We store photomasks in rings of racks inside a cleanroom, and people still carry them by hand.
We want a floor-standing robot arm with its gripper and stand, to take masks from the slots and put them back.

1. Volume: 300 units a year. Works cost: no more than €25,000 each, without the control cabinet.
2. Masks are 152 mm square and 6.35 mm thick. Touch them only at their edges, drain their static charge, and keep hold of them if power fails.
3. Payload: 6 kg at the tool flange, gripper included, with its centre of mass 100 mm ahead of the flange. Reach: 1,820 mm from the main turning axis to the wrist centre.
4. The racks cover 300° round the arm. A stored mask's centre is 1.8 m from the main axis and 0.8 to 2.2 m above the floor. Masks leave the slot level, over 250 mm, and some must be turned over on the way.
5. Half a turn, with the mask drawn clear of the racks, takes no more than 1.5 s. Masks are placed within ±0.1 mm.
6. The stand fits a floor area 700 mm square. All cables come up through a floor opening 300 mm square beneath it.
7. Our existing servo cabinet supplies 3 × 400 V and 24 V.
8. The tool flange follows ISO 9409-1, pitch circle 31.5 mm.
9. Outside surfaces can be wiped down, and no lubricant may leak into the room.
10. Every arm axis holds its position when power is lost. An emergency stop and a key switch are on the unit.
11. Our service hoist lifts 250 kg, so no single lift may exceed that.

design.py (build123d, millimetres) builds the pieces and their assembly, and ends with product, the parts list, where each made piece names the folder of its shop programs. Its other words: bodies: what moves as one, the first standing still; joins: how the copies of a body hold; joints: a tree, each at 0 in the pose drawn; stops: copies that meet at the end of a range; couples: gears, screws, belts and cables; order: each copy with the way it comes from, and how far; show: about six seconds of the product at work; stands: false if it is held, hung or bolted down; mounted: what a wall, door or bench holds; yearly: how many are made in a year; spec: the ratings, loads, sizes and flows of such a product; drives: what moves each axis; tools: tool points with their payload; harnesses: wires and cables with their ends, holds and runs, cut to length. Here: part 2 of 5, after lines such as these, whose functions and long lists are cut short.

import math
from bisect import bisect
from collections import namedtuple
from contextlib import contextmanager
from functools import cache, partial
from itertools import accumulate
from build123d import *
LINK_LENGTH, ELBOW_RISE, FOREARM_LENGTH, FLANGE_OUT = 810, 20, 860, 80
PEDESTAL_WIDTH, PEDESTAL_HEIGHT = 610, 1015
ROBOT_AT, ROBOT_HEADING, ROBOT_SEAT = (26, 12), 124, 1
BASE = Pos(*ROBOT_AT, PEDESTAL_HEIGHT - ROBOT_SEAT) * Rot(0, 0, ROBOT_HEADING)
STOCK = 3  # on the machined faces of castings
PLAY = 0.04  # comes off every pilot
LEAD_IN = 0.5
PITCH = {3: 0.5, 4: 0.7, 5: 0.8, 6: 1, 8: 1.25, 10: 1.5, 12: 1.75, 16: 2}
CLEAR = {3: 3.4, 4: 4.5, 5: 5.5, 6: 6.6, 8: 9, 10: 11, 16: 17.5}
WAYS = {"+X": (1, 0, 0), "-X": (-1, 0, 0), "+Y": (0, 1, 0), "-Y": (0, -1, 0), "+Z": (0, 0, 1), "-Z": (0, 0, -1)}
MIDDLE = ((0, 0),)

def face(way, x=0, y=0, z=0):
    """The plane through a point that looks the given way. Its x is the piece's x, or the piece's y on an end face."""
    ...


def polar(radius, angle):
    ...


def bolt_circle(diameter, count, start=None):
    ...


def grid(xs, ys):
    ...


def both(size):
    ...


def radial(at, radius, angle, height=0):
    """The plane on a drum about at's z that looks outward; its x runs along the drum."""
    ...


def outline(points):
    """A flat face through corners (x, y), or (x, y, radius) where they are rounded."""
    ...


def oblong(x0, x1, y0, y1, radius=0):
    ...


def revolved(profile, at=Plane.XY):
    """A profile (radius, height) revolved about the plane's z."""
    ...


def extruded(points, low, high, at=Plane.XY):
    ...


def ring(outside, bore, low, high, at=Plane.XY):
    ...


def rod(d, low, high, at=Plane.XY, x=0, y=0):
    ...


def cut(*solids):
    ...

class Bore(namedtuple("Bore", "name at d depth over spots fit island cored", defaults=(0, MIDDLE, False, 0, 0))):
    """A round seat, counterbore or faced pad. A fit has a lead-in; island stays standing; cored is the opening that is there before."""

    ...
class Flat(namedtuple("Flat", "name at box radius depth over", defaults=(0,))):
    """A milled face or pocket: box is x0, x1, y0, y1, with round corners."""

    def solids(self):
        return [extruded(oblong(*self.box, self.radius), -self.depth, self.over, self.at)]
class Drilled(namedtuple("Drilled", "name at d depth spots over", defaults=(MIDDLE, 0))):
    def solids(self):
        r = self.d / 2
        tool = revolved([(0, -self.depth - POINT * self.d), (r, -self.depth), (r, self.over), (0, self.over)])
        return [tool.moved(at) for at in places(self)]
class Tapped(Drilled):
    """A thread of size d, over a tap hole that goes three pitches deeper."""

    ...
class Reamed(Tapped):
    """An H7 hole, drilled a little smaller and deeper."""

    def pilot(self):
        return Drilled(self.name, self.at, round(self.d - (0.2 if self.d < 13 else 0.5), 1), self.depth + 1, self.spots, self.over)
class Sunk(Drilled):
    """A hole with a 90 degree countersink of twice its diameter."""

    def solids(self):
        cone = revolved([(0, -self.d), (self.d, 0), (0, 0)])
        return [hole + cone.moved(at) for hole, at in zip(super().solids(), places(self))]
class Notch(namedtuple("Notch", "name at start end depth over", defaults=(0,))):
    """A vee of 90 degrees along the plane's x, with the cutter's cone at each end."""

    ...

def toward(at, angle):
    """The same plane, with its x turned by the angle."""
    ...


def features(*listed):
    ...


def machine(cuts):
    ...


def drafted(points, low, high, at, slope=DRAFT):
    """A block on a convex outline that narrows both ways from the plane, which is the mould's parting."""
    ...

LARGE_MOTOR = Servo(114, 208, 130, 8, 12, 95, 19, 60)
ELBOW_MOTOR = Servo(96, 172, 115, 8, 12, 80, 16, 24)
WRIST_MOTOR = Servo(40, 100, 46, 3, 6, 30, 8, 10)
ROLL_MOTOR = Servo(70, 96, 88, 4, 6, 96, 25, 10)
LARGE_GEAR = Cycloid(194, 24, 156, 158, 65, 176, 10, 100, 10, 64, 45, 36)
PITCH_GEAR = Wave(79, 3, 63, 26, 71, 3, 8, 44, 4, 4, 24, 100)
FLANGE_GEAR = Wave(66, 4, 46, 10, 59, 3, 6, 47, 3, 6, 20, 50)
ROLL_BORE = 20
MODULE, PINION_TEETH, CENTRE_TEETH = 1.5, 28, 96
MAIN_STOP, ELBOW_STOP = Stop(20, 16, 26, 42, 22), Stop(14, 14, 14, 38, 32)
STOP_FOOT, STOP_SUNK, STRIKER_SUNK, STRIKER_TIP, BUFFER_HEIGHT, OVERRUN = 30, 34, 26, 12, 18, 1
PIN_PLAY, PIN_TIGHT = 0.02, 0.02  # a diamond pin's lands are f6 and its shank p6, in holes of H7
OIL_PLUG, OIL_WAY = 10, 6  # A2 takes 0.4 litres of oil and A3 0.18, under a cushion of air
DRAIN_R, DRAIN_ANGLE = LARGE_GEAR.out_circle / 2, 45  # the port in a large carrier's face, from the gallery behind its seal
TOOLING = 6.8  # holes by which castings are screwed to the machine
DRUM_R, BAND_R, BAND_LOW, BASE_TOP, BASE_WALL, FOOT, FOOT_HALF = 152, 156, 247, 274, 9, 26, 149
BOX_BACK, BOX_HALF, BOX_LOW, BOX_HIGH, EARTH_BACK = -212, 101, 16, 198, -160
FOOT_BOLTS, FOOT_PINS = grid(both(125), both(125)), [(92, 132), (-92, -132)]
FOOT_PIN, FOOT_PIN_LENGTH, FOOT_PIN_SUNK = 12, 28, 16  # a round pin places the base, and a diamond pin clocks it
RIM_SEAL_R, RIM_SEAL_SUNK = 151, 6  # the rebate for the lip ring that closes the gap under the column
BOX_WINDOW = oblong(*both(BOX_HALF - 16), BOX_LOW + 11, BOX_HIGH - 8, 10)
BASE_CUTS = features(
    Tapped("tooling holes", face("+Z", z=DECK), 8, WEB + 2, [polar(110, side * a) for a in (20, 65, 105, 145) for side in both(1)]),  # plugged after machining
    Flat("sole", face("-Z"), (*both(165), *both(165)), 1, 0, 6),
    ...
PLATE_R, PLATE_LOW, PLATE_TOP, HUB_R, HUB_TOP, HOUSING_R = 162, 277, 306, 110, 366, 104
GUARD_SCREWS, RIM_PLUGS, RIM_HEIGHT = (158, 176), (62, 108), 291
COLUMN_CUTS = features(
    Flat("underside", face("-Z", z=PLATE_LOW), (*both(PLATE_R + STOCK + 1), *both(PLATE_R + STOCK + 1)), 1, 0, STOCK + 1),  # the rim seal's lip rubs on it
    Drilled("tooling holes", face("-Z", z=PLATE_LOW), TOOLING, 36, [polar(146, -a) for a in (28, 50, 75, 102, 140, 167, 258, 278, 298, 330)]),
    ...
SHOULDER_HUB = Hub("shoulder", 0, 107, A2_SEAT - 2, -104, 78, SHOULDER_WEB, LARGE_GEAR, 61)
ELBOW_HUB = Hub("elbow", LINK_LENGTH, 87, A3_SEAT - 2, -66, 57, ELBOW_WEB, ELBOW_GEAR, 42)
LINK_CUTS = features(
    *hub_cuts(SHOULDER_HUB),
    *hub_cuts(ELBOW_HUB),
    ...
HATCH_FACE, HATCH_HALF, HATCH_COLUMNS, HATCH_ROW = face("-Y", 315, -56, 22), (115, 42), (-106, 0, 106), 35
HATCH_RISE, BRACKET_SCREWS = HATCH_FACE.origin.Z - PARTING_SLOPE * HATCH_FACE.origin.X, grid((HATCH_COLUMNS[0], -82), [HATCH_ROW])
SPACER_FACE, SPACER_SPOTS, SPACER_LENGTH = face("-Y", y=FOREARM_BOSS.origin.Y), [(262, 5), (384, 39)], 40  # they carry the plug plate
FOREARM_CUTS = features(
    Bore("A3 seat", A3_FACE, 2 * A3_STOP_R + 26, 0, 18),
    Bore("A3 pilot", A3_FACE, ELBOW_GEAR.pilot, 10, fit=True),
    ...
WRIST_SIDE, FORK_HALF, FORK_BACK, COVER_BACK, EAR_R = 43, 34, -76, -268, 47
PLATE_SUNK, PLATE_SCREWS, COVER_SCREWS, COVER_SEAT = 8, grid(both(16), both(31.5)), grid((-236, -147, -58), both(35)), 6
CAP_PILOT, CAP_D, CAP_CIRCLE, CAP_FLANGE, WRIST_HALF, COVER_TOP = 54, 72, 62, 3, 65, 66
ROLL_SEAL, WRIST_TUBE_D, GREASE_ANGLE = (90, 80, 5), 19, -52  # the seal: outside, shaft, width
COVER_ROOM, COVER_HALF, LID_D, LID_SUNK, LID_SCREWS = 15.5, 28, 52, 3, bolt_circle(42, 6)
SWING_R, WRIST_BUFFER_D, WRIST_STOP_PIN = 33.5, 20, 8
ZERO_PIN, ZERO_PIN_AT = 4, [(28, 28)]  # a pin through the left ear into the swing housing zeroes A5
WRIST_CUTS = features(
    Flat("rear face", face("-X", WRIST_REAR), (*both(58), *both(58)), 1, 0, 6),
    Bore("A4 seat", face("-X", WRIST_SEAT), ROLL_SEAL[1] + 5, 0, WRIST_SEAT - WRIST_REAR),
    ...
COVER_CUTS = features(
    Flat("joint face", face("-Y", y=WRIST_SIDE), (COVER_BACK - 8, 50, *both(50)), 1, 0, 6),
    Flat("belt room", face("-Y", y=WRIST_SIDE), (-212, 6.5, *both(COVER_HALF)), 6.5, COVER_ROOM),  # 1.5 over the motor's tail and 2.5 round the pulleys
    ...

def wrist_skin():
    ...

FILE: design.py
@cache
def cover_form():
    with BuildPart() as form:
        add(wrist_skin())
        add(extruded([(COVER_BACK - STOCK, WRIST_SIDE - STOCK), (60, WRIST_SIDE - STOCK), (60, 70), (COVER_BACK - STOCK + 0.8, 70)], -70, 70), mode=Mode.INTERSECT)
        add(revolved([(0, 46), (30, 46), (28, COVER_TOP, 2), (0, COVER_TOP)], face("+Y")))  # boss over the pulley
        add(drafted(oblong(-53, -45, *both(14), 3.5), -0.5, 3, face("+Y", y=COVER_TOP - 3), 0.1))  # oval boss
    return form.part


def cover_core():
    """The room for the belt, less the stock that is milled from its walls and roof, with its print"""
    half = COVER_HALF - 2
    return drafted([(-209, -half, 6), (half, -half, 24), (half, half, 24), (-209, half, 6)], -14, COVER_ROOM, face("+Y", y=WRIST_SIDE - STOCK), 0.05)


@cache
def make_wrist_cover():
    with BuildPart() as cover:
        add(cover_form())
        cut(cover_core())
        machine(COVER_CUTS)
    return cover.part


PULLEY_LID_CUTS = features(Sunk("screws", face("+Z", z=LID_SUNK), CLEAR[3], LID_SUNK + 1, LID_SCREWS))


def make_pulley_lid():
    with BuildPart() as lid:
        with BuildSketch():
            Circle(LID_D / 2)
        extrude(amount=LID_SUNK)
        machine(PULLEY_LID_CUTS)
    return lid.part


# ---------------------------------------------------------------- Pedestal
SHEET = 1.5
FRAME = PEDESTAL_WIDTH - 2 * SHEET
FLOOR_PLATE, TOP_PLATE, POST, POST_WALL, BRACE, BRACE_WALL, BRACE_ANGLE = 15, 25, 80, 8, 50, 4, 55
# The frame is welded upside down, with the plates that cap its posts clamped to a surface table; their holes are then cut through one jig.
# The top plate is milled alone, lies directly on these plates, and is held by their screws and two dowels
POST_PLATE, POST_PLATE_SIZE, POST_SCREWS, FRAME_DOWEL = 12, 70, grid(both(16), both(16)), 10
POST_LENGTH, POST_AT = PEDESTAL_HEIGHT - FLOOR_PLATE - POST_PLATE - TOP_PLATE, (FRAME - POST) / 2
FRAME_SCREWS, SHEET_SCREWS = [(x + u, y + v) for x, y in grid(both(POST_AT), both(POST_AT)) for u, v in POST_SCREWS], [*grid(both(194), [239]), (216, -222)]
PANEL_ROWS = [33 + 311 * k for k in range(4)]
TOP = Pos(0, 0, PEDESTAL_HEIGHT + SHEET)
FUNNEL = BASE * Pos(-272, 17, ROBOT_SEAT + SHEET)
CABLE_HOLE, CABLE_HOLE_D = BASE * Pos(-266, -52, ROBOT_SEAT + SHEET), 52
BUTTON_BOX, BOX_SIZE = TOP * Pos(-63, -246), (206, 104, 78)
TRAY_SCREWS, SWITCHES = grid(both(87), [20]), {"Emergency stop": 38, "Key switch": -44}
SWITCH_SPOTS, CONTACT_WAY = grid(SWITCHES.values(), [0]), 56
FUNNEL_D, FUNNEL_WALL, FUNNEL_STEM, FUNNEL_MOUTH, FUNNEL_FLARE, FUNNEL_FOOT = 50, 2, 176, 70, 48, 3
FUNNEL_SCREWS = bolt_circle(68, 3, 90)


def on_top(at, spots=MIDDLE):
    return [tuple((at * Pos(x, y)).position)[:2] for x, y in spots]


TOP_OPENINGS = ((on_top(FUNNEL), FUNNEL_D - 2 * FUNNEL_WALL), (on_top(CABLE_HOLE), CABLE_HOLE_D), (on_top(BUTTON_BOX, SWITCH_SPOTS), CONTACT_WAY))
TOP_CUTS = features(
    Drilled("tooling holes", face("+Z"), TOOLING, TOP_PLATE + 1, grid(both(268), (-150, 0, 150))),
    Bore("robot seat", face("+Z", *ROBOT_AT), 410, ROBOT_SEAT),
    Tapped("foot bolts", face("+Z"), 16, TOP_PLATE + 5, on_top(BASE, FOOT_BOLTS)),
    Reamed("foot pins", face("+Z", z=-ROBOT_SEAT), FOOT_PIN, FOOT_PIN_SUNK, on_top(BASE, FOOT_PINS)),
    Tapped("funnel screws", face("+Z"), 4, 10, on_top(FUNNEL, FUNNEL_SCREWS)),
    Tapped("sheet screws", face("+Z"), 8, 13, SHEET_SCREWS),
    Bore("frame screw seats", face("+Z"), 18, 11, spots=FRAME_SCREWS),
    Drilled("frame screws", face("+Z"), CLEAR[10], TOP_PLATE + 1, FRAME_SCREWS),
    Reamed("frame dowels", face("+Z"), FRAME_DOWEL, TOP_PLATE + 1, [(at, at) for at in both(POST_AT)]),
    Tapped("clip screw", face("-Z", -70, 60, -TOP_PLATE), 5, 10),
    Tapped("lead clips", face("-Z", BUTTON_BOX.position.X, -150, -TOP_PLATE), 5, 10, SWITCH_SPOTS),
    Tapped("earth stud", face("-Z", -180, -120, -TOP_PLATE), 5, 10),
    Tapped("strap stud", face("+Z"), 5, 10, [(143, 225)]),
    Drilled("box screws", face("+Z"), CLEAR[5], TOP_PLATE + 1, on_top(BUTTON_BOX, TRAY_SCREWS)),
)
POST_CUTS = features(*(Tapped(f"panel screws {way}", radial(Plane.XY, POST / 2, way), 8, POST_WALL + 3, grid([z - FLOOR_PLATE for z in PANEL_ROWS], [0])) for way in (0, 90)))


def pierce(spots, d):
    add([Face(Wire.make_circle(d / 2)).moved(Pos(x, y)) for x, y in spots], mode=Mode.SUBTRACT)


class Strip(namedtuple("Strip", "corners thick half holes", defaults=((),))):
    """Sheet folded at right angles along a middle line in the XZ plane, with an inner radius of one thickness; half its width lies to each side."""

    def solid(self):
        line = [Vector(p) for p in self.corners]
        ways = [(b - a).normalized() for a, b in zip(line, line[1:])]
        sides = []
        for side in (1, -1):
            edge = []
            for p, a, b in zip(line, ways[:1] + ways, ways + ways[-1:]):
                turn, mitre = round(a.cross(b).Z), (a + b) / (1 + a.dot(b))
                corner = p + Vector(-mitre.Y, mitre.X) * side * self.thick / 2
                edge.append((corner.X, corner.Y, self.thick * (1 if turn == side else 2)) if turn else (corner.X, corner.Y))
            sides += edge[::side]
        return extruded(sides, *both(self.half), Plane.XZ)


def folded(strip):
    with BuildPart() as part:
        add(strip.solid())
        machine(features(*strip.holes))
    return part.part


def make_floor_plate():
    with BuildPart() as plate:
        with BuildSketch():
            RectangleRounded(FRAME, FRAME, 4)
            RectangleRounded(380, 380, 40, mode=Mode.SUBTRACT)
            pierce(grid(both(170), both(218)), 18)  # M16 floor anchors
        extrude(amount=FLOOR_PLATE)
    return plate.part


def make_post():
    with BuildPart() as post:
        with BuildSketch():
            RectangleRounded(POST, POST, 2 * POST_WALL)
            RectangleRounded(POST - 2 * POST_WALL, POST - 2 * POST_WALL, POST_WALL, mode=Mode.SUBTRACT)
        extrude(amount=POST_LENGTH)
        machine(POST_CUTS)
    return post.part


POST_PLATE_CUTS = features(Tapped("frame screws", face("+Z"), 10, POST_PLATE + 3, POST_SCREWS), Reamed("dowel", face("+Z"), FRAME_DOWEL, POST_PLATE + 1))


def make_post_plate():
    with BuildPart() as plate:
        with BuildSketch():
            RectangleRounded(POST_PLATE_SIZE, POST_PLATE_SIZE, 2 * POST_WALL - (POST - POST_PLATE_SIZE) / 2)
        extrude(amount=-POST_PLATE)
        machine(POST_PLATE_CUTS)
    return plate.part


def make_brace():
    with BuildPart() as brace:
        with BuildSketch():
            RectangleRounded(BRACE, BRACE, 2 * BRACE_WALL)
            RectangleRounded(BRACE - 2 * BRACE_WALL, BRACE - 2 * BRACE_WALL, BRACE_WALL, mode=Mode.SUBTRACT)
        extrude(amount=POST_LENGTH / 2, both=True)
        Box(2 * POST_LENGTH, POST, FRAME - 2 * POST, rotation=(0, BRACE_ANGLE, 0), mode=Mode.INTERSECT)
        machine(BRACE_CUTS)
    return brace.part


BRACE_CUTS = features(Drilled("vent", face("+Y", y=BRACE / 2), 5, BRACE_WALL + 2))


def make_top_plate():
    with BuildPart() as plate:
        with BuildSketch():
            RectangleRounded(FRAME, FRAME, 4)
            for spots, d in TOP_OPENINGS:
                pierce(spots, d)
        extrude(amount=-TOP_PLATE)
        machine(TOP_CUTS)
    return plate.part


def make_top_sheet():
    with BuildPart() as sheet:
        with BuildSketch():
            RectangleRounded(PEDESTAL_WIDTH, PEDESTAL_WIDTH, 2)
            with Locations(ROBOT_AT):
                RectangleRounded(326, 326, 55, rotation=ROBOT_HEADING, mode=Mode.SUBTRACT)
            for spots, d in TOP_OPENINGS:
                pierce(spots, d)
            pierce(TOP_CUTS["funnel screws"].spots + TOP_CUTS["box screws"].spots + TOP_CUTS["strap stud"].spots, CLEAR[5])
            pierce(SHEET_SCREWS, CLEAR[8])
        extrude(amount=SHEET)
    return sheet.part


def make_side_panel():
    with BuildPart() as panel:
        with BuildSketch():
            add(outline(oblong(*both(FRAME / 2), 2, PEDESTAL_HEIGHT - 0.3, 1.5)))
            pierce(grid(both(POST_AT), PANEL_ROWS), CLEAR[8])
        extrude(amount=SHEET)
    return panel.part


def tube(d, wall, length):
    with BuildPart() as part:
        with BuildSketch():
            Circle(d / 2)
            Circle(d / 2 - wall, mode=Mode.SUBTRACT)
        extrude(amount=length)
    return part.part


class Turned(namedtuple("Turned", "outside inside holes", defaults=((), ()))):
    """A turned piece: its outside and its bore, each as (radius, z) from the lower end up."""


def turned(shape):
    with BuildPart() as part:
        with BuildSketch(Plane.XZ):
            add(outline([*shape.outside, *(shape.inside or [(0, shape.outside[0][1]), (0, shape.outside[-1][1])])[::-1]]))
        revolve(axis=Axis.Z)
        machine(features(*shape.holes))
    return part.part


def make_funnel_foot():
    with BuildPart() as foot:
        with BuildSketch():
            Circle(41)
            pierce(MIDDLE, FUNNEL_D - 2 * FUNNEL_WALL)
            pierce(FUNNEL_SCREWS, CLEAR[4])
        extrude(amount=FUNNEL_FOOT)
    return foot.part


def make_funnel_stem():
    return tube(FUNNEL_D, FUNNEL_WALL, FUNNEL_STEM)


MOUTH = Turned([(FUNNEL_D / 2, 0), (FUNNEL_MOUTH / 2, FUNNEL_FLARE - 6), (FUNNEL_MOUTH / 2, FUNNEL_FLARE - 0.6), (FUNNEL_MOUTH / 2 - 0.6, FUNNEL_FLARE)],
               [(FUNNEL_D / 2 - FUNNEL_WALL, 0), (FUNNEL_MOUTH / 2 - 2.4, FUNNEL_FLARE - 1), (FUNNEL_MOUTH / 2 - 1.4, FUNNEL_FLARE)])


def make_funnel_mouth():
    return turned(MOUTH)


BOX_X, BOX_Y, BOX_Z, MID_SHEET = (BOX_SIZE[0] - SHEET) / 2, (BOX_SIZE[1] - SHEET) / 2, BOX_SIZE[2] - SHEET / 2, SHEET / 2
SWITCH_HOLE = 22.5  # IEC 60947-5-1
CLINCH_HOLE, TRAY_TOP = 6.4, BOX_SIZE[2] - 2 * SHEET
TRAY = Strip([(-BOX_X, TRAY_TOP), (-BOX_X, MID_SHEET), (BOX_X, MID_SHEET), (BOX_X, TRAY_TOP)], SHEET, BOX_Y - MID_SHEET - 0.1,
             (Drilled("nuts", face("+Z", z=SHEET), CLINCH_HOLE, 2, TRAY_SCREWS), Drilled("ways for the contacts", face("+Z", z=SHEET), CONTACT_WAY, 2, SWITCH_SPOTS)))
LID = Strip([(-BOX_Y, 0), (-BOX_Y, BOX_Z), (BOX_Y, BOX_Z), (BOX_Y, 0)], SHEET, BOX_SIZE[0] / 2, (Drilled("switches", face("+Z", z=BOX_SIZE[2]), SWITCH_HOLE, 2, [(y, -x) for x, y in SWITCH_SPOTS]),))
SWITCH_GUARD = Strip([(-33, 34), (-33, MID_SHEET), (33, MID_SHEET), (33, 34)], SHEET, 22, (Drilled("switch", face("+Z", z=SHEET), SWITCH_HOLE, 2),))


def make_box_tray():
    return folded(TRAY)


def make_box_lid():
    return folded(LID)


def make_switch_guard():
    return folded(SWITCH_GUARD)


# ---------------------------------------------------------------- Fittings of base, column, link and forearm
GASKET, GASKET_SQUEEZED, SOCKET_PANEL, PANEL, COVER = 2, 1.7, 4, 3, 3
CAPPED_SOCKETS, DATA_SOCKET, MOTOR_SOCKET = [(-68, 63), (-68, 112), (-68, 168)], (42, 63), (60, 141)
HOOD_SCREWS = grid(both(16), both(41.5))  # Han 10 B bulkhead housing
BOARD_AT, BOARD_SIZE, BOARD_SCREWS, BOARD_THICK, STANDOFF = (-13, 108), (74, 150), grid(both(32), both(70)), 1.6, 12
BOARD_SOCKETS = [*grid(both(13), (-67, -57, -47)), (-14, -37), (14, -37)]
EARTH_BAR_AT, EARTH_BAR_SCREWS, EARTH_BAR_HIGH = (72, 62), grid([0], both(28)), 8
TUBE_LENGTH, TUBE_BORE, WRIST_TUBE_LENGTH, WRIST_TUBE_BORE = 112, 40, 150, 17
TUBE_R, WRIST_TUBE_R = LARGE_GEAR.bore / 2, WRIST_TUBE_D / 2
CABLE_TUBE = Turned([(TUBE_R - LEAD_IN, 0), (TUBE_R, LEAD_IN), (TUBE_R, TUBE_LENGTH - 3), (TUBE_R - 0.8, TUBE_LENGTH)],  # the cone leads it through the seal's lip
                    [(TUBE_BORE / 2 + 1, 0), (TUBE_BORE / 2, 3), (TUBE_BORE / 2, TUBE_LENGTH - 3), (TUBE_BORE / 2 + 1, TUBE_LENGTH)])
GLAND_AT, GLAND_NOTCH = (-84, 0), 20
BRACKET_X, BRACKET_DROP = 14, 195
BRACKET = Strip([(72, -PANEL / 2), (BRACKET_X + PANEL / 2, -PANEL / 2), (BRACKET_X + PANEL / 2, -BRACKET_DROP - 14)], PANEL, 11,
                (Drilled("screws", face("+Z"), CLEAR[5], 4, BASE_CUTS["bracket screws"].spots),))
TIE_BRACKET = Strip([(-22, PANEL / 2), (16, PANEL / 2), (16, 32)], PANEL, 9, (Drilled("screws", face("+Z", z=PANEL), CLEAR[5], 4, COLUMN_CUTS["bracket screws"].spots),))
BRACKET_MIDDLE, HATCH_CLIP, HATCH_CLIP_LEAN = sum(x for x, _ in BRACKET_SCREWS) / 2, face("-X", -16, 0, 106), 30  # the clip leans away from the elbow, which widens the loop
CONDUIT_BRACKET = Strip([(7, PANEL / 2), (HATCH_CLIP.origin.X + PANEL / 2, PANEL / 2), (HATCH_CLIP.origin.X + PANEL / 2, HATCH_CLIP.origin.Z + 10)], PANEL, 18,
                        (Drilled("screws", face("+Z", z=PANEL), CLEAR[4], 4, [(0, BRACKET_MIDDLE - x) for x, _ in BRACKET_SCREWS]), Drilled("nut", HATCH_CLIP, CLINCH_HOLE, 4)))
PLUG_PLATE_AT, PLUG_PLATE, TIE_BRIDGE = SPACER_FACE.offset(SPACER_LENGTH), (220, 392, -1, 45), 10
PLATE_TIES = {"trunk tie": (290, -1), "fork tie": (345, -1), "return tie": (340, 1), "wrist tie": (230, 1)}  # along the forearm, and on the lower or the upper edge
GUARD_SPAN, GUARD_TAB, GUARD_TOP, GROMMET_HOLE, GROMMET_SLOT, GROMMET_AT = (131, 184), 151, 368, 20, 15, (177, 352)
GUARD_HOLES = [*((6, a, RIM_HEIGHT) for a in GUARD_SCREWS), (GROMMET_HOLE, *GROMMET_AT)]


def shifted(spots, by):
    return [(x + by[0], y + by[1]) for x, y in spots]


def make_connector_panel():
    with BuildPart() as panel:
        with BuildSketch():
            add(outline(oblong(*both(BOX_HALF), BOX_LOW, BOX_HIGH, 3)))
            add(outline(oblong(*both(17.5), *both(30), 2)).moved(Pos(MOTOR_SOCKET)), mode=Mode.SUBTRACT)
            pierce([*CAPPED_SOCKETS, DATA_SOCKET], 20.4)
            pierce(BASE_CUTS["panel screws"].spots, CLEAR[5])
        extrude(amount=SOCKET_PANEL)
        machine(PANEL_CUTS)
    return panel.part


PANEL_CUTS = features(Tapped("earth bar screws", face("+Z", z=SOCKET_PANEL), 4, SOCKET_PANEL + 2, shifted(EARTH_BAR_SCREWS, EARTH_BAR_AT)),
                      Tapped("housing screws", face("+Z", z=SOCKET_PANEL), 4, SOCKET_PANEL + 2, shifted(HOOD_SCREWS, MOTOR_SOCKET)),
                      Tapped("cap anchor", face("+Z", z=SOCKET_PANEL), 3, SOCKET_PANEL + 2, [(-66, 140)]),
                      Drilled("standoffs", face("+Z", z=SOCKET_PANEL), 4.2, SOCKET_PANEL + 1, shifted(BOARD_SCREWS, BOARD_AT)))


def make_panel_gasket():
    with BuildPart() as gasket:
        with BuildSketch():
            add(outline(oblong(*both(BOX_HALF), BOX_LOW, BOX_HIGH, 3)))
            add(outline(BOX_WINDOW), mode=Mode.SUBTRACT)
            pierce(BASE_CUTS["panel screws"].spots, CLEAR[5])
        extrude(amount=GASKET)
    return gasket.part


def make_resolver_board():
    with BuildPart() as board:
        with BuildSketch():
            Rectangle(*BOARD_SIZE)
            pierce(BOARD_SCREWS, 3.2)
        extrude(amount=BOARD_THICK)
    return board.part


def make_cable_tube():
    return turned(CABLE_TUBE)


def make_wrist_tube():
    """The round nose of its end bush leads it through the seal"""
    return make_ring(WRIST_TUBE_D, WRIST_TUBE_BORE, 0, WRIST_TUBE_LENGTH)


def make_cable_bracket():
    return folded(BRACKET)


def make_tie_bracket():
    return folded(TIE_BRACKET)


def make_conduit_bracket():
    return folded(CONDUIT_BRACKET)


def tie_spot(x, edge, inward=TIE_BRIDGE / 2):
    return x, PLUG_PLATE[2 + (edge > 0)] - edge * inward


def make_plug_plate():
    """The leads are tied to it on both sides of their plug pairs; each tie goes through a slot and round the edge"""
    with BuildPart() as plate:
        with BuildSketch():
            add(outline(oblong(*PLUG_PLATE, 4)))
            pierce(SPACER_SPOTS, CLEAR[5])
            with Locations([tie_spot(*tie, TIE_BRIDGE + 1.5) for tie in PLATE_TIES.values()]):
                SlotOverall(8, 3, mode=Mode.SUBTRACT)
        extrude(amount=SHEET)
    return plate.part


def make_cable_guard():
    with BuildPart() as guard:
        for start, end, low in ((GUARD_SPAN[0], GUARD_TAB, PLATE_TOP + 2), (GUARD_TAB, GUARD_SPAN[1], PLATE_LOW + 2)):
            with BuildSketch(Plane.XZ.rotated((0, 0, start))):
                add(outline(oblong(PLATE_R, PLATE_R + SHEET, low, GUARD_TOP)))
            revolve(axis=Axis.Z, revolution_arc=end - start)
        cut(*(rod(d, -2, 4, radial(Plane.XY, PLATE_R, a, z)) for d, a, z in GUARD_HOLES))
        cut(extruded(oblong(0, 20, *both(GROMMET_SLOT / 2)), -2, 4, radial(Plane.XY, PLATE_R, *GROMMET_AT)))  # the tool line is laid in from above
    return guard.part


def hub_cover(hub):
    with BuildPart() as cover:
        with BuildSketch():
            Circle(hub.end - 1)
            pierce(LINK_CUTS[f"{hub.name} cover screws"].spots, CLEAR[4])
        extrude(amount=COVER)
    return cover.part


def make_shoulder_cover():
    return hub_cover(SHOULDER_HUB)


def make_elbow_cover():
    return hub_cover(ELBOW_HUB)


def make_hatch():
    with BuildPart() as hatch:
        with BuildSketch():
            RectangleRounded(2 * HATCH_HALF[0], 2 * HATCH_HALF[1], 8)
            with Locations((GLAND_AT[0] - 20, GLAND_AT[1])):
                SlotCenterToCenter(40, GLAND_NOTCH, mode=Mode.SUBTRACT)  # open to the edge, to go round the laid harness
            pierce(FOREARM_CUTS["hatch screws"].spots, CLEAR[4])
        extrude(amount=COVER)
    return hatch.part

# ---------------------------------------------------------------- Drive parts
BACKLASH, KEY_WIDTH, KEYWAY_TOP = 0.08, 6, 12.4  # DIN 6885 key on a shaft of 19
KEYWAY = oblong(0, KEYWAY_TOP, *both(KEY_WIDTH / 2), 0.5)
PINION_HUB, PINION_FROM, PINION_TEETH_FROM, PINION_TO = 18, 5, 40, 62  # along the shaft from the motor's face
PINION_SCREW = Tapped("set screw", radial(Plane.XY, PINION_HUB, 0, 20), 6, 9)


def flank(module, teeth, backlash):
    """Radius and half angle of an involute tooth of 20 degrees, from root to tip."""
    pitch = module * teeth / 2
    base = pitch * math.cos(math.radians(20))
    rolled = lambda r: math.tan(a := math.acos(min(base / r, 1))) - a
    return [(r, math.degrees((math.pi * module / 2 - backlash) / (2 * pitch) + rolled(pitch) - rolled(r))) for r in (pitch + module * k for k in (-1.25, -0.8, 0.1, 1))]


def toothed(module, teeth):
    """A spur gear's outline with a tooth on x."""
    points, edges = flank(module, teeth, BACKLASH), []
    for k in range(teeth):
        rise, fall = ([polar(r, 360 * k / teeth + side * a) for r, a in points] for side in (-1, 1))
        edges += [Edge.make_line(*rise[:2]), Edge.make_three_point_arc(*rise[1:]), Edge.make_line(rise[3], fall[3]), Edge.make_three_point_arc(*fall[:0:-1]), Edge.make_line(fall[1], fall[0]),
                  Edge.make_line(fall[0], polar(points[0][0], 360 * (k + 1) / teeth - points[0][1]))]
    return Face(Wire(edges))


def make_pinion():
    bore = LARGE_MOTOR.shaft / 2
    with BuildPart() as pinion:
        with BuildSketch(Plane.XY.offset(PINION_TEETH_FROM)):
            add(toothed(MODULE, PINION_TEETH))
        extrude(amount=PINION_TO - PINION_TEETH_FROM)
        add(revolved([(0, PINION_FROM), (PINION_HUB - 1, PINION_FROM), (PINION_HUB, PINION_FROM + 1), (PINION_HUB, PINION_TEETH_FROM), (0, PINION_TEETH_FROM)]))
        cut(revolved([(0, PINION_FROM), (bore + 1, PINION_FROM), (bore, PINION_FROM + 1), (bore, PINION_TO), (0, PINION_TO)]))
        cut(extruded(KEYWAY, 0, PINION_TO))
        cut(rod(PINION_SCREW.d, -PINION_SCREW.depth, 1, PINION_SCREW.at))
    return pinion.part


def stop_shape(stop):
    """A thread in the tip takes the slide hammer that draws the pin from its weak retaining compound."""
    foot, tip, top = STOP_FOOT / 2, stop.tip / 2, STOP_SUNK + stop.free + BUFFER_HEIGHT
    neck = [(stop.root / 2 + 2, STOP_SUNK), (stop.root / 2 + 0.6, STOP_SUNK + 1), (stop.root / 2, STOP_SUNK + 3), *[(tip, STOP_SUNK + stop.free)] * (stop.tip < stop.root)]
    return Turned([(foot - 1, 0), (foot, 1), (foot, STOP_SUNK), *neck, (tip, top - 1), (tip - 1, top)], holes=(Tapped("pulling thread", face("+Z", z=top), 6, 10),))


STRIKER_END = STRIKER_SUNK + STRIKER_TIP
STRIKER = Turned([(STOP_FOOT / 2 - 1, 0), (STOP_FOOT / 2, 1), (STOP_FOOT / 2, STRIKER_SUNK), (MAIN_STOP.tip / 2 + 1.5, STRIKER_SUNK), (MAIN_STOP.tip / 2, STRIKER_SUNK + 1.5),
                  (MAIN_STOP.tip / 2, STRIKER_END - 1), (MAIN_STOP.tip / 2 - 1, STRIKER_END)])  # short and harder than the stop pin: 340 Nm of the 440 at which it would yield


def make_stop_pin():
    return turned(stop_shape(MAIN_STOP))


def make_elbow_stop_pin():
    return turned(stop_shape(ELBOW_STOP))


def make_striker_pin():
    return turned(STRIKER)


# The motor plate is a bridge: its feet lie sunk in the housing, and the motor's flange is level with the housing's side.
PLATE_HIGH, PLATE_FOOT, PLATE_OUTLINE, PLATE_SLIDE = PLATE_SUNK + PANEL, 4, oblong(*both(25), *both(36.3), 6.5), 2
MOTOR_PLATE_CUTS = features(
    Flat("motor channel", face("-Z"), (*both(38), *both(WRIST_MOTOR.size / 2 + 0.5)), 10.5, PLATE_SUNK),
    Bore("pilot", face("-Z", z=PLATE_SUNK), WRIST_MOTOR.pilot, PANEL + 1, fit=True),
    *(Flat(f"{name} foot", face("+Z", z=PLATE_HIGH), (*both(38), *sorted((26 * side, 50 * side))), 10.5, PLATE_HIGH - PLATE_FOOT) for name, side in (("upper", 1), ("lower", -1))),
    *(Flat(f"slot {k}", face("+Z", x, y, PLATE_FOOT), (*both(CLEAR[3] / 2 + PLATE_SLIDE), *both(CLEAR[3] / 2)), 1.6, PLATE_FOOT + 0.5) for k, (x, y) in enumerate(PLATE_SCREWS, 1)),  # to tension the belt
    Sunk("motor screws", face("+Z", z=PLATE_HIGH), CLEAR[3], PANEL + 1, bolt_circle(WRIST_MOTOR.circle, 4)),
)


def make_motor_plate():
    with BuildPart() as plate:
        with BuildSketch():
            add(outline(PLATE_OUTLINE))
        extrude(amount=PLATE_HIGH)
        machine(MOTOR_PLATE_CUTS)
    return plate.part


A5_SEAT = PITCH_GEAR.thick - WRIST_SIDE
SWING_RIGHT, SWING_LEFT, NOSE_FROM, A6_SEAT, A6_SUNK = A5_SEAT + PITCH_GEAR.length, 33, 33, 58, 22
SUPPORT_AT, MITRE_BACK, HUB_AT, PULLEY_AT, PULLEY_WIDTH = 24, 22, 45, 47, 9  # along A5 from the wrist centre
SHAFT_START, SHAFT_END = 9, WRIST_SIDE + WRIST_MOTOR.reach
SWING_BEARING_AT, SWING_SEAL, SHAFT_SEAL, SHAFT_SEAL_AT = 20, (32, 24, 4), (16, 10, 4), 30  # the seals: outside, shaft, width
BEARINGS = {"688": (8, 10.6, 16, 5), "6804": (20, 23.8, 32, 7)}  # bore, inner ring, outside, width
TIGHT, FLOAT = 0.01, 0.5  # only inner rings are tight; the outer ring of the 6804 slides into its seat, and floats in it
SWING_DOWEL, SWING_DOWEL_AT = 4, [(-PITCH_GEAR.out_circle / 2 + 1, 0)]
SWING_OUTLINE = [(NOSE_FROM, -SWING_R), (NOSE_FROM, SWING_R), (-SWING_R, SWING_R, SWING_R - 0.5), (-SWING_R, -SWING_R, SWING_R - 0.5)]
ARM_SCREWS, RING_SCREW = [(14, 0), (28, 0)], 96
SWING_CUTS = features(
    Flat("nose face", face("+X", A6_SEAT), (*both(38), *both(38)), 1, 0, 2),
    Bore("nose", face("+X", A6_SEAT), 118, A6_SEAT - NOSE_FROM, island=FLANGE_GEAR.flange - 1),
    Bore("A6 seat", face("+X", A6_SEAT), FLANGE_GEAR.pilot, A6_SUNK, fit=True),
    Bore("gear way", face("+X", A6_SEAT - A6_SUNK), 23, A6_SEAT - A6_SUNK - 2),
    Tapped("A6 screws", face("+X", A6_SEAT), 3, 7.5, bolt_circle(FLANGE_GEAR.circle, FLANGE_GEAR.count)),
    Flat("right side", face("-Y", y=SWING_RIGHT), (-50, NOSE_FROM, *both(50)), 11, 0, 22),
    Bore("spigot seat", face("-Y", y=SWING_RIGHT), PITCH_GEAR.spigot, SUPPORT_AT - SWING_RIGHT + 1, fit=True),
    Flat("left side", face("+Y", y=SWING_LEFT), (-38, 60, *both(38)), 1, 0, 9),
    Bore("bearing seat", face("+Y", y=SWING_LEFT), BEARINGS["6804"][2] + 0.02, SWING_LEFT - SWING_BEARING_AT + FLOAT, fit=True),  # G7
    Bore("bearing relief", face("+Y", y=SWING_BEARING_AT - FLOAT), 28, 1, cored=24),
    Bore("screw seats", face("+Y", y=SWING_LEFT), 8, 13.5, spots=bolt_circle(PITCH_GEAR.out_circle, 4)),
    Drilled("A5 screws", face("-Y", y=SWING_RIGHT), CLEAR[4], 35, bolt_circle(PITCH_GEAR.out_circle, 4)),
    Tapped("arm screws", face("+Z", z=SWING_R), 3, 6, ARM_SCREWS),
    Reamed("dowel", face("-Y", y=SWING_RIGHT), SWING_DOWEL, 7, SWING_DOWEL_AT),
    Reamed("zeroing hole", face("+Y", y=SWING_LEFT), ZERO_PIN, 8, ZERO_PIN_AT),
    Notch("A6 mark", face("+Y", y=(FLANGE_GEAR.flange - 1) / 2), A6_SEAT - 8, A6_SEAT + 4, 0.6, 0.5),
    # The mitre gears' room is shut by both sealed reducers and two lip seals. It is flushed from plug to plug and left a third full, 7 cm3, so its air takes 40 K with 0.15 bar.
    *(Tapped(f"grease {name}", face(way, 0, 4, z), 6, 26) for name, way, z in (("inlet", "-Z", -SWING_R), ("outlet", "+Z", SWING_R))),
)


def make_swing_housing():
    with BuildPart() as housing:
        with BuildSketch(Plane.XZ):
            add(outline(SWING_OUTLINE))
        extrude(amount=35, both=True)
        add(rod(FLANGE_GEAR.flange + 2, NOSE_FROM, A6_SEAT, face("+X")))
        machine(SWING_CUTS)
    return housing.part


CAP_SEAT = WRIST_SIDE - CAP_FLANGE
JOURNAL_R, RACE_R, SHAFT_R = (BEARINGS["6804"][0] + TIGHT) / 2, (BEARINGS["688"][2] + 0.02) / 2, (BEARINGS["688"][0] + 0.004) / 2  # k6, G7 bonded, k5
CAP_R, CAP_TOP, RACES_AT = CAP_D / 2 - 0.3, HUB_AT + 1, (SUPPORT_AT, HUB_AT - BEARINGS["688"][3])
CAP_SHOULDER, LAND_R, COLLAR_R = SWING_BEARING_AT + BEARINGS["6804"][3], SWING_SEAL[1] / 2, SHAFT_SEAL[1] / 2
BEARING_CAP = Turned(
    [(9.5, SWING_BEARING_AT), (JOURNAL_R, SWING_BEARING_AT + LEAD_IN), (JOURNAL_R, CAP_SHOULDER), (LAND_R - 0.7, CAP_SHOULDER), (LAND_R, CAP_SHOULDER + 1.5), (LAND_R, FORK_HALF),
     (CAP_PILOT / 2 - LEAD_IN, FORK_HALF), ((CAP_PILOT - PLAY) / 2, FORK_HALF + LEAD_IN),
     ((CAP_PILOT - PLAY) / 2, CAP_SEAT), (CAP_R, CAP_SEAT), (CAP_R, WRIST_SIDE), (11, WRIST_SIDE), (11, CAP_TOP - LEAD_IN), (11 - LEAD_IN, CAP_TOP)],
    [(8.5, SWING_BEARING_AT), (8.5, SUPPORT_AT - 1.2), (RACE_R, SUPPORT_AT), (RACE_R, HUB_AT), (7, HUB_AT), (7, CAP_TOP)],
    (Sunk("screws", face("+Z", z=WRIST_SIDE), CLEAR[3], 4, WRIST_CUTS["cap screws"].spots), Tapped("jacking threads", face("+Z", z=WRIST_SIDE), 3, 4, bolt_circle(CAP_CIRCLE, 2))))
# Every hub in the wrist has a key, DIN 6885 A 2 x 2 x 6 on a shaft of 8, and bears on a shoulder.
SMALL_KEY, SMALL_KEY_LENGTH, KEY_FLOOR, KEYS_AT, END_THREAD = 2, 6, 2.8, {"gear": 16, "pulley": 49}, 6
BEVEL_SHAFT = Turned(
    [(3.5, SHAFT_START), (SHAFT_R, SHAFT_START + LEAD_IN), (SHAFT_R, SUPPORT_AT + BEARINGS["688"][3]), (COLLAR_R, SUPPORT_AT + BEARINGS["688"][3]), (COLLAR_R, RACES_AT[1] - 1),
     (COLLAR_R - 0.3, RACES_AT[1]), (SHAFT_R, RACES_AT[1]), (SHAFT_R, SHAFT_END - LEAD_IN), (3.5, SHAFT_END)],
    holes=(Tapped("end screw", face("+Z", z=SHAFT_END), 3, END_THREAD),
           *(Flat(f"{name} keyseat", radial(Plane.XY, SHAFT_R, 0, z), (*both(SMALL_KEY_LENGTH / 2), *both((SMALL_KEY - TIGHT) / 2)), 0.9, SHAFT_R - KEY_FLOOR) for name, z in KEYS_AT.items())))  # P9

# ISO 9409-1-31.5-4-M5, with seven threads
TOOL_CIRCLE, TOOL_PILOT, TOOL_BORE, TOOL_PIN, TOOL_SKIRT = 31.5, 40, 20, 5, 4
FLANGE_THICK = FLANGE_OUT - A6_SEAT - FLANGE_GEAR.length
TOOL_SCREWS, (TOOL_PIN_AT, *TOOL_THREADS) = bolt_circle(TOOL_CIRCLE, 4), bolt_circle(TOOL_CIRCLE, 8, 90)
PILOT_R, SPIGOT_R = (TOOL_PILOT - PLAY) / 2, (TOOL_BORE - PLAY) / 2
TOOL_FLANGE = Turned(
    [(26.3, 0), (26.3, TOOL_SKIRT), (PILOT_R, TOOL_SKIRT), (PILOT_R, FLANGE_THICK - LEAD_IN), (PILOT_R - LEAD_IN, FLANGE_THICK)],
    [(TOOL_BORE / 2 + 0.3, 0), (TOOL_BORE / 2, 0.3), (TOOL_BORE / 2, FLANGE_THICK - LEAD_IN), (TOOL_BORE / 2 + LEAD_IN, FLANGE_THICK)],
    (Tapped("tool screws", face("+Z", z=FLANGE_THICK), 5, FLANGE_THICK + 2, TOOL_THREADS), Reamed("tool pin", face("+Z", z=FLANGE_THICK), TOOL_PIN, FLANGE_THICK + 1, [TOOL_PIN_AT]),
     Drilled("screws", face("+Z", z=TOOL_SKIRT), CLEAR[3], 5, bolt_circle(FLANGE_GEAR.out_circle, FLANGE_GEAR.out_count)), Notch("A6 mark", face("-Z"), 22, 29, 0.6)))


def make_bearing_cap():
    return turned(BEARING_CAP)


def make_bevel_shaft():
    return turned(BEVEL_SHAFT)


def make_tool_flange():
    return turned(TOOL_FLANGE)


# ---------------------------------------------------------------- Gripper, along x from the wrist centre
ADAPTER_LENGTH, HAND_PLATE, HAND_HALF, HAND_TOP, HOOD_END, HAND_END = 26, 8, 68, 52, 215, 284
HAND_BACK, HAND_INSIDE = FLANGE_OUT + ADAPTER_LENGTH, HAND_HALF - SHEET
DECK_FROM = HAND_BACK + HAND_PLATE
DRIVE_AT, DRIVE_SCREWS, SENSOR_SCREWS, SENSOR_THICK, SENSOR_LOW = 250, grid((-22, 8), both(44)), grid(both(6), [0]), 8, -14
JAW_SCREWS, JAW_TOP, JAW_STROKE, FINGER_THICK, FINGER_TIP = [(287, 35), (287, 49)], 30, 10, 6, 372
PAD_AT, PAD_SIZE, PAD_SCREWS = (334, 87), (76, 14, 16), grid(both(24), [1.5])  # closed by 6, the pads grip a mask of 152 by its edges
LEAD_HOLE, SENSOR_HOLE = (0, 29), (196, 0)
ADAPTER = Turned(
    [(SPIGOT_R - LEAD_IN, -4), (SPIGOT_R, LEAD_IN - 4), (SPIGOT_R, 0), (PILOT_R, 0), (PILOT_R, ADAPTER_LENGTH), (SPIGOT_R, ADAPTER_LENGTH), (SPIGOT_R, ADAPTER_LENGTH + 4 - LEAD_IN), (SPIGOT_R - LEAD_IN, ADAPTER_LENGTH + 4)],
    holes=(Drilled("screws", face("+Z", z=ADAPTER_LENGTH), CLEAR[5], ADAPTER_LENGTH + 1, TOOL_SCREWS), Reamed("pin", face("+Z", z=ADAPTER_LENGTH), TOOL_PIN, ADAPTER_LENGTH + 1, [TOOL_PIN_AT])))
BACK_CUTS = features(Reamed("spigot seat", face("+Z", z=HAND_PLATE), TOOL_BORE, HAND_PLATE + 1), Reamed("pin", face("+Z", z=HAND_PLATE), TOOL_PIN, HAND_PLATE + 1, [TOOL_PIN_AT]),
                     Drilled("tool screws", face("+Z", z=HAND_PLATE), CLEAR[5], HAND_PLATE + 1, TOOL_SCREWS),
                     Drilled("deck screws", face("+Z", z=HAND_PLATE), CLEAR[4], HAND_PLATE + 1, grid((*both(58), *both(40)), [-HAND_PLATE / 2])))
HOOD_FIXINGS, HAND_COVER_SCREWS = grid((128, 202), [0]), grid((136, 206), both(46))
DECK_CUTS = features(
    Tapped("back screws", face("-X", DECK_FROM, 0, -HAND_PLATE / 2), 4, 10, [(y, 0) for y, _ in BACK_CUTS["deck screws"].spots]),
    *(Tapped(f"hood screws {way}", face(way, 0, y, -HAND_PLATE / 2), 3, 8, HOOD_FIXINGS) for way, y in zip(("-Y", "+Y"), both(HAND_INSIDE))),
    Drilled("drive screws", face("-Z", DRIVE_AT, 0, -HAND_PLATE), CLEAR[4], HAND_PLATE + 1, DRIVE_SCREWS),
    Tapped("sensor screws", face("+X", HAND_END, 0, -HAND_PLATE / 2), 3, 8, SENSOR_SCREWS),
    Tapped("earth stud", face("+Z", 190, -35), 5, HAND_PLATE + 2),
    Tapped("cover screws", face("-Z", z=-HAND_PLATE), 3, HAND_PLATE + 1, HAND_COVER_SCREWS),
)
HOOD_MIDDLE, HOOD_SIDE = (HAND_BACK + HOOD_END) / 2, HAND_HALF - MID_SHEET
HAND_HOOD = Strip([(-HOOD_SIDE, -HAND_PLATE - 1), (-HOOD_SIDE, HAND_TOP - MID_SHEET), (HOOD_SIDE, HAND_TOP - MID_SHEET), (HOOD_SIDE, -HAND_PLATE - 1)], SHEET, HOOD_END - HOOD_MIDDLE,
                  tuple(Drilled(f"screws {way}", face(way, x, -HOOD_MIDDLE, -HAND_PLATE / 2), CLEAR[3], 2, HOOD_FIXINGS) for way, x in zip(("-X", "+X"), both(HAND_HALF))))


def make_adapter():
    return turned(ADAPTER)


def make_hand_back():
    low, top = -HAND_PLATE - 1, HAND_TOP - SHEET - 0.2
    half = [(20, -22, 8), (28, low, 4), (HAND_INSIDE - 0.2, low, 1), (HAND_INSIDE - 0.2, top, 2)]
    with BuildPart() as back:
        with BuildSketch():
            add(outline(half + [(-x, y, r) for x, y, r in half[::-1]]))
            pierce([LEAD_HOLE], 16)
        extrude(amount=HAND_PLATE)
        machine(BACK_CUTS)
    return back.part


def make_hand_deck():
    half = [(DECK_FROM + 8, 20, 4), (DECK_FROM, 20), (DECK_FROM, HAND_INSIDE), (HAND_END, HAND_INSIDE, 4)]
    with BuildPart() as deck:
        with BuildSketch():
            add(outline(half + [(p[0], -p[1], *p[2:]) for p in half[::-1]]))
            pierce([SENSOR_HOLE], 14)
        extrude(amount=-HAND_PLATE)
        machine(DECK_CUTS)
    return deck.part


def make_hand_hood():
    return folded(HAND_HOOD)


def make_hand_cover():
    with BuildPart() as cover:
        with BuildSketch():
            add(outline(oblong(DECK_FROM + 8, HOOD_END, *both(HAND_INSIDE - 0.5), 2)))
            with Locations((SENSOR_HOLE[0] + 15, 0)):
                SlotCenterToCenter(30, 16, mode=Mode.SUBTRACT)  # for the sensor's lead
            pierce(HAND_COVER_SCREWS, CLEAR[3])
        extrude(amount=SHEET)
    return cover.part


FINGER_CUTS = features(*(Drilled(name, face("+Z", z=FINGER_THICK / 2), CLEAR[d], FINGER_THICK + 1, spots) for name, d, spots in (("jaw screws", 4, JAW_SCREWS), ("pad screws", 3, shifted(PAD_SCREWS, PAD_AT)))))


def make_finger():
    (x, inner), _ = JAW_SCREWS
    near, far = PAD_AT[1] - PAD_SIZE[1] / 2, PAD_AT[1] + PAD_SIZE[1] / 2
    with BuildPart() as finger:
        with BuildSketch():
            add(outline([(x - 6, inner - 6, 2), (x + 8, inner - 6, 2), (x + 12, near, 10), (FINGER_TIP, near, 2), (FINGER_TIP, far, 2), (x - 6, far, 12)]))
        extrude(amount=FINGER_THICK / 2, both=True)
        machine(FINGER_CUTS)
    return finger.part


# The vee takes a mask 6.35 thick (SEMI P1) by its chamfers and is shut behind its corner. At 100 N a pad and a friction of 0.13 it holds 37 N; A1 at full speed pulls with 10.
GROOVE_DEPTH, GROOVE_DOWN = 5, PAD_SIZE[2] / 2
PAD_GROOVE = Notch("groove", face("-Y", y=-PAD_SIZE[1] / 2), 8 - PAD_SIZE[0] / 2, PAD_SIZE[0] / 2 + 7, GROOVE_DEPTH)
PAD_CUTS = features(PAD_GROOVE, Tapped("screws", face("+Z", z=GROOVE_DOWN), 3, PAD_SIZE[2] + 1, PAD_SCREWS))


def make_pad():
    with BuildPart() as pad:
        Box(*PAD_SIZE)
        machine(PAD_CUTS)
    return pad.part


def make_torque_arm():
    with BuildPart() as arm:
        with BuildSketch():
            add(outline(oblong(ARM_SCREWS[0][0] - 6, RING_SCREW + 6, *both(6), 3)))
            pierce([*ARM_SCREWS, (RING_SCREW, 0)], CLEAR[3])
        extrude(amount=SHEET)
    return arm.part


RING_ANGLE, RING_LUG, RING_BACK, RING_TIE = 210, 37, 88, 85  # the lug of the slip ring's socket, and the radius at which the tool line is tied
LINE_BRACKET_AT, LINE_BRACKET_SCREWS = toward(face("-Z", z=RING_BACK), -RING_ANGLE), grid([RING_LUG - 4], both(5))


def make_line_bracket():
    """It takes the pull of the wrist's loop off the plug; the tie lies in its waist"""
    half = [(RING_LUG - 9, 10, 2), (RING_LUG + 2, 10, 4), (RING_TIE - 3, 6), (RING_TIE - 3, 4), (RING_TIE + 3, 4), (RING_TIE + 3, 6), (RING_TIE + 6, 6, 1.5)]
    with BuildPart() as bracket:
        with BuildSketch():
            add(outline(half + [(p[0], -p[1], *p[2:]) for p in half[::-1]]))
        extrude(amount=PANEL)
        machine(LINE_BRACKET_CUTS)
    return bracket.part


LINE_BRACKET_CUTS = features(Drilled("screws", face("+Z", z=PANEL), CLEAR[3], PANEL + 1, LINE_BRACKET_SCREWS))


# ---------------------------------------------------------------- Standard parts
HEADS = {"ISO4762": {3: (5.5, 3, 2.5), 4: (7, 4, 3), 5: (8.5, 5, 4), 8: (13, 8, 6), 10: (16, 10, 8), 16: (24, 16, 14)}, "ISO10642": {3: (6.7, 0, 2)},
         "ISO7380": {3: (5.7, 1.65, 2), 4: (7.6, 2.2, 2.5), 5: (9.5, 2.75, 3), 8: (14, 4.4, 5)}, "ISO4026": {3: (3, 0, 1.5), 6: (6, 0, 3), 8: (8, 0, 4), 10: (10, 0, 5)}}  # across, high, key
WASHERS = {5: (10, 5.3, 1), 8: (16, 8.4, 1.6), 10: (20, 10.5, 2)}  # ISO 7089: outside, bore, thickness
END_WASHER = 0.8


def make_screw(standard, d, length):
    across, high, key = HEADS[standard][d]
    r, big = d / 2, across / 2
    head = {"ISO4762": [(r, 0), (big, 0), (big, 0.9 * high), (0.9 * big, high)], "ISO7380": [(r, 0), (big, 0), (big, 0.2 * high), (0.8 * big, 0.65 * high), (0.45 * big, high)],
            "ISO10642": [(r, r - big), (big, 0)], "ISO4026": [(r, 0)]}[standard]
    with BuildPart() as screw:
        add(revolved([(0, -length), (0.8 * r, -length), (r, 0.2 * r - length), *head, (0, high)]))
        with BuildSketch(Plane.XY.offset(high)):
            RegularPolygon(key / 2, 6, major_radius=False)
        extrude(amount=-0.45 * d, mode=Mode.SUBTRACT)
    return screw.part


def round_part(profile, *holes):
    with BuildPart() as part:
        add(revolved(profile))
        if holes:
            cut(*holes)
    return part.part


def make_ring(outside, bore, low, high):
    return round_part(oblong(bore / 2, outside / 2, low, high))


def make_pin(d, length):
    return round_part([(0, 0), (0.4 * d, 0), (d / 2, 0.1 * d), (d / 2, length - 0.1 * d), (0.4 * d, length), (0, length)])


def make_diamond_pin(d, length, sunk):
    """Its shank is round. Its head is relieved along x, toward the other locator, and bears on two lands only"""
    r, land = (d - PIN_PLAY) / 2, d / 8
    half = [(land, -r), (0.7 * r, 0), (land, r)]
    with BuildPart() as locator:
        with BuildSketch(Plane.XY.offset(sunk)):
            add(outline(half + [(-x, -y) for x, y in half]))
            Circle(r, mode=Mode.INTERSECT)
        extrude(amount=length - sunk)
        add(rod(d + PIN_TIGHT, 0, sunk))
        add(make_pin(d + PIN_TIGHT, length), mode=Mode.INTERSECT)
    return locator.part


def small_key(z, width=SMALL_KEY):
    return extruded(oblong(*both(SMALL_KEY_LENGTH / 2), *both(width / 2), 0.9), 0, SMALL_KEY, radial(Plane.XY, KEY_FLOOR, 0, z))


def keyed_bore(low, high):
    return rod(WRIST_MOTOR.shaft + 0.02, low, high), extruded(oblong(0, KEY_FLOOR + SMALL_KEY + 0.2, *both(SMALL_KEY / 2 + 0.01)), low, high)


def make_key():
    with BuildPart() as key:
        add(small_key(0))
    return key.part


def make_o_ring(bore, cord):
    with BuildPart() as part:
        Torus((bore + cord) / 2, cord / 2)
    return part.part


def make_lip_seal(outside, bore, low, high, grip=0.3):
    """Its lip and its open side lie at low, which faces the lubricant."""
    big, r = outside / 2, bore / 2 - grip  # the lip is smaller than its shaft
    return round_part([(r, low), (r + 1, low), (r + 1.6, high - 1.2), (big - 1.2, high - 1.2), (big - 1.2, low), (big, low), (big, high), (r + 0.6, high), (r, low + 1.5)])


def make_rim_seal():
    """It grips the rebate in the base's rim, and its lip rubs on the column's underside. Its outside is smooth, to be wiped"""
    r, top = RIM_SEAL_R, PLATE_LOW - BASE_TOP + RIM_SEAL_SUNK
    return round_part([(r - 0.2, 0), (r + 5, 0), (r + 5, 4), (r + 8, top + 0.2), (r + 7, top - 0.4), (r + 3.5, 5), (r - 0.2, 5)])


def make_oil_plug():
    with BuildPart() as plug:
        add([rod(OIL_PLUG, -8, 0), rod(14, 0, 3)])
        with BuildSketch(Plane.XY.offset(3)):
            RegularPolygon(5, 6, major_radius=False)
        extrude(amount=6)
    return plug.part


def make_spacer():
    with BuildPart() as spacer:
        with BuildSketch():
            RegularPolygon(4, 6, major_radius=False)
        extrude(amount=SPACER_LENGTH)
        add(rod(5, -8, 0))
        cut(rod(5, SPACER_LENGTH - 12, SPACER_LENGTH))
    return spacer.part


def make_end_cap():
    r = LARGE_GEAR.bore / 2
    return round_part([(r - 1.5, -7), (r - 0.3, -7), (r + 0.3, -6), (r + 0.3, 0), (0, 0), (0, -1.5), (r - 1.5, -1.5)])


def make_nut(d, across, high):
    with BuildPart() as nut:
        with BuildSketch():
            RegularPolygon(across / 2, 6, major_radius=False)
            Circle(d / 2, mode=Mode.SUBTRACT)
        extrude(amount=high)
    return nut.part


def make_clinch_nut():
    return round_part([(2.5, -0.9), (CLINCH_HOLE / 2, -0.9), (CLINCH_HOLE / 2, 0), (4.35, 0), (4.35, 2), (2.5, 2)])


def threads(d, spots, start, end, male=False, pitch=None, at=Plane.XY):
    point = lambda x, y, z: [round(v, 3) for v in at.from_local_coords((x, y, z))]
    return [{"male": male, "d": d, "pitch": pitch or PITCH[d], "from": point(x, y, start), "to": point(x, y, end)} for x, y in spots]


def thread_holes(listed):
    return [rod(t["d"], 0, math.dist(t["from"], t["to"]), Plane(t["from"], z_dir=Vector(t["to"]) - Vector(t["from"]))) for t in listed if not t["male"]]


# ---------------------------------------------------------------- Servo motors
TAIL_R = 45
SOCKET_PITCH, SOCKET_RISE, SOCKET_BARREL, PLUG_LENGTH = 17, 21, 20, 44
ROLL_MOTOR_SEAL, ROLL_TUBE_SEAL = (32, ROLL_MOTOR.shaft, 4), (27, WRIST_TUBE_D, 4)  # they shut the A4 grease room toward the motor and the forearm: outside, shaft, width
PILOT_HIGH, PILOT_SEAL_WIDTH = 3.7, 7
PILOT_SEALS = {LARGE_MOTOR: 32, ELBOW_MOTOR: 30}  # outsides of the radial shaft seals that keep the gear oil of A1 to A3 from bearing, winding and brake


def motor_inside(m):
    """Outside, bore and both ends of what a motor's case holds."""
    room, race = round(0.82 * m.size), 2 * m.shaft + 4
    rings = {"front bearing": (race, m.shaft + PLAY, 0.1, 0.04), "stator": (room, round(0.52 * m.size), 0.53, 0.14), "brake": (room, m.shaft + 6, 0.74, 0.58),
             "rear bearing": (race, m.shaft + PLAY, 0.83, 0.77), "resolver": (race + 4, m.shaft + 2, 0.92, 0.85)}
    return {name: (outside, bore, -round(low * m.length), -round(high * m.length)) for name, (outside, bore, low, high) in rings.items()}


def motor_sockets(m):
    """The mouths of the power and the resolver socket, and of a small motor's brake socket; plugs come out along z."""
    if m == ROLL_MOTOR:
        return [face("-Z", -22, y, -m.length) for y in (-16, 4, -6)]
    if m == WRIST_MOTOR:
        return [Plane((x, m.size / 2 + 1, z), x_dir=WAYS["+Z"], z_dir=WAYS["+Y"]) for x, z in ((10, -32), (-13, -56), (10, -62))]
    return [face("+Z", x, m.size / 2 + SOCKET_RISE, SOCKET_BARREL - round(share * m.length)) for x, share in ((SOCKET_PITCH, 0.68), (-SOCKET_PITCH, 0.75))]


def motor_threads(m):
    if m in (LARGE_MOTOR, ELBOW_MOTOR):
        return [t for at in motor_sockets(m) for t in threads(17, MIDDLE, 0, 8, True, 1, at)]
    return threads(m.screw, bolt_circle(m.circle, 4), 0, -m.flange) if m == WRIST_MOTOR else []


def make_motor_case(m):
    half, tail, holes = m.size / 2, -round(0.82 * m.length), bolt_circle(m.circle, 8 if m == ROLL_MOTOR else 4)
    with BuildPart() as case:
        if m == ROLL_MOTOR:
            add([rod(m.size, -m.length, 0), rod(m.pilot - PLAY, -m.flange, 0)])
            cut(rod(ROLL_MOTOR_SEAL[0], -ROLL_MOTOR_SEAL[2], 0))
        elif m == WRIST_MOTOR:
            add([extruded(oblong(-half, half, -half, half, 4), -m.length, 0), rod(m.pilot - PLAY, 0, 2.5)])
            add([extruded(oblong(*both(10), *both(4)), -4, 0, at) for at in motor_sockets(m)])
            cut(*thread_holes(motor_threads(m)), rod(12, 0, 3))
        else:
            add(extruded(oblong(-half, half, -half, half), tail, 0))
            add(revolved([(0, tail), (half - 2, tail), (half + 8, tail + 10), (half + 8, -m.flange - 12), (m.circle / 2 + 8, -m.flange), (m.circle / 2 + 8, 0), (0, 0)]), mode=Mode.INTERSECT)
            cut(*(rod(22, tail, -m.flange, x=x, y=y) for x, y in holes))
            add(revolved([(0, -m.length), (0.22 * half, -m.length), (0.26 * half, 3 - m.length), (0.52 * half, 3 - m.length, 3), (0.56 * half, 10 - m.length), (TAIL_R - 3, 11 - m.length, 5), (TAIL_R, tail), (0, tail)]))
            add(rod(m.pilot - PLAY, 0, PILOT_HIGH))
            add([ring(5.5, 2.5, 8 - m.length, 14 - m.length, face("+Z", x, y)) for x, y in bolt_circle(2 * TAIL_R - 20, 4)])  # screws of the resolver's cover
            cut(ring(m.pilot, m.pilot - 2.5, 1, 3), rod(PILOT_SEALS[m], PILOT_HIGH - PILOT_SEAL_WIDTH, PILOT_HIGH))
            for at in motor_sockets(m):
                add(revolved([(0, -30), (11, -30, 7), (11, 0), (8.5, 0), (8.5, 8), (0, 8)], at))
                add(extruded(oblong(*both(10), *both(9), 4), -2, SOCKET_RISE, face("+Y", at.origin.X, half, at.origin.Z - SOCKET_BARREL + 3)))
        if m != WRIST_MOTOR:
            cut(*(rod(CLEAR[m.screw], -m.flange, 0, x=x, y=y) for x, y in holes))
        cut(rod(m.shaft + 0.2, -m.length * (1 if m == ROLL_MOTOR else 0.94), 4), *(rod(outside, low, high) for outside, _, low, high in motor_inside(m).values()))
    return case.part


def shaft_key(m, play=0):
    return extruded(oblong(m.shaft / 2 - 1.2, m.shaft / 2 + (2.5 if m == LARGE_MOTOR else 1.5) + 5 * play, *both((KEY_WIDTH - PLAY) / 2 + play)), 5 if not play else 0, m.reach - 2)


def rotor_threads(m):
    return threads(3, MIDDLE, m.reach, m.reach - END_THREAD) if m == WRIST_MOTOR else []


def make_motor_rotor(m):
    _, gap, low, high = motor_inside(m)["stator"]
    r, end = (m.shaft - 0.02) / 2, -round(0.93 * m.length) + 1
    with BuildPart() as rotor:
        add(revolved([(0, end), (r, end), (r, m.reach - LEAD_IN), (r - LEAD_IN, m.reach), (0, m.reach)]))
        add(rod(gap - 1.2, low + 1, high - 1))  # magnets
        if m == WRIST_MOTOR:
            add([rod(10, 0.2, HUB_AT - WRIST_SIDE), small_key(KEYS_AT["pulley"] - WRIST_SIDE)])
            cut(*thread_holes(rotor_threads(m)))
        else:
            add(shaft_key(m))
        if m == ROLL_MOTOR:
            cut(rod(ROLL_BORE + 1, end, m.reach))
    return rotor.part


def make_motor_plug():
    return round_part([(8.5, 0), (11, 0), (11, 14), (10, 15), (10, 33), (10.8, 34), (10.8, 41), (7, PLUG_LENGTH), (0, PLUG_LENGTH), (0, 9), (8.5, 9)])


# ---------------------------------------------------------------- Cycloidal reducers
def cycloid_sizes(g):
    """Radii of the pin ring, the carrier and the cranks' circle, and the ends of the discs' room."""
    pins = g.barrel / 2 - 9
    return pins, pins - 11, round((pins - 11 + g.bore / 2) / 2 + 3), round(0.22 * g.length), round(0.62 * g.length)


def cycloid_threads(g):
    drain = threads(OIL_WAY, [polar(DRAIN_R, DRAIN_ANGLE)], g.length, g.length - 15) * (g == LARGE_GEAR)
    return threads(g.out_screw, bolt_circle(g.out_circle, 8), g.length, g.length - 17) + drain


def make_cycloid_case(g):
    pins, _, _, low, high = cycloid_sizes(g)
    pilot = (g.pilot - PLAY) / 2
    with BuildPart() as case:
        add(revolved([(pins, -5), (pilot - LEAD_IN, -5), (pilot, LEAD_IN - 5), (pilot, 0), (g.flange / 2, 0), (g.flange / 2, g.thick), (g.barrel / 2, g.thick), (g.barrel / 2, g.length - 5), (pins, g.length - 5)]))
        cut(ring(g.pilot, g.pilot - 3, -3.8, -1), *(rod(CLEAR[g.screw], 0, g.thick, x=x, y=y) for x, y in bolt_circle(g.circle, 8)))
        add([rod(5, low + 1, high - 1, x=x, y=y) for x, y in bolt_circle(2 * pins, 30)])
    return case.part
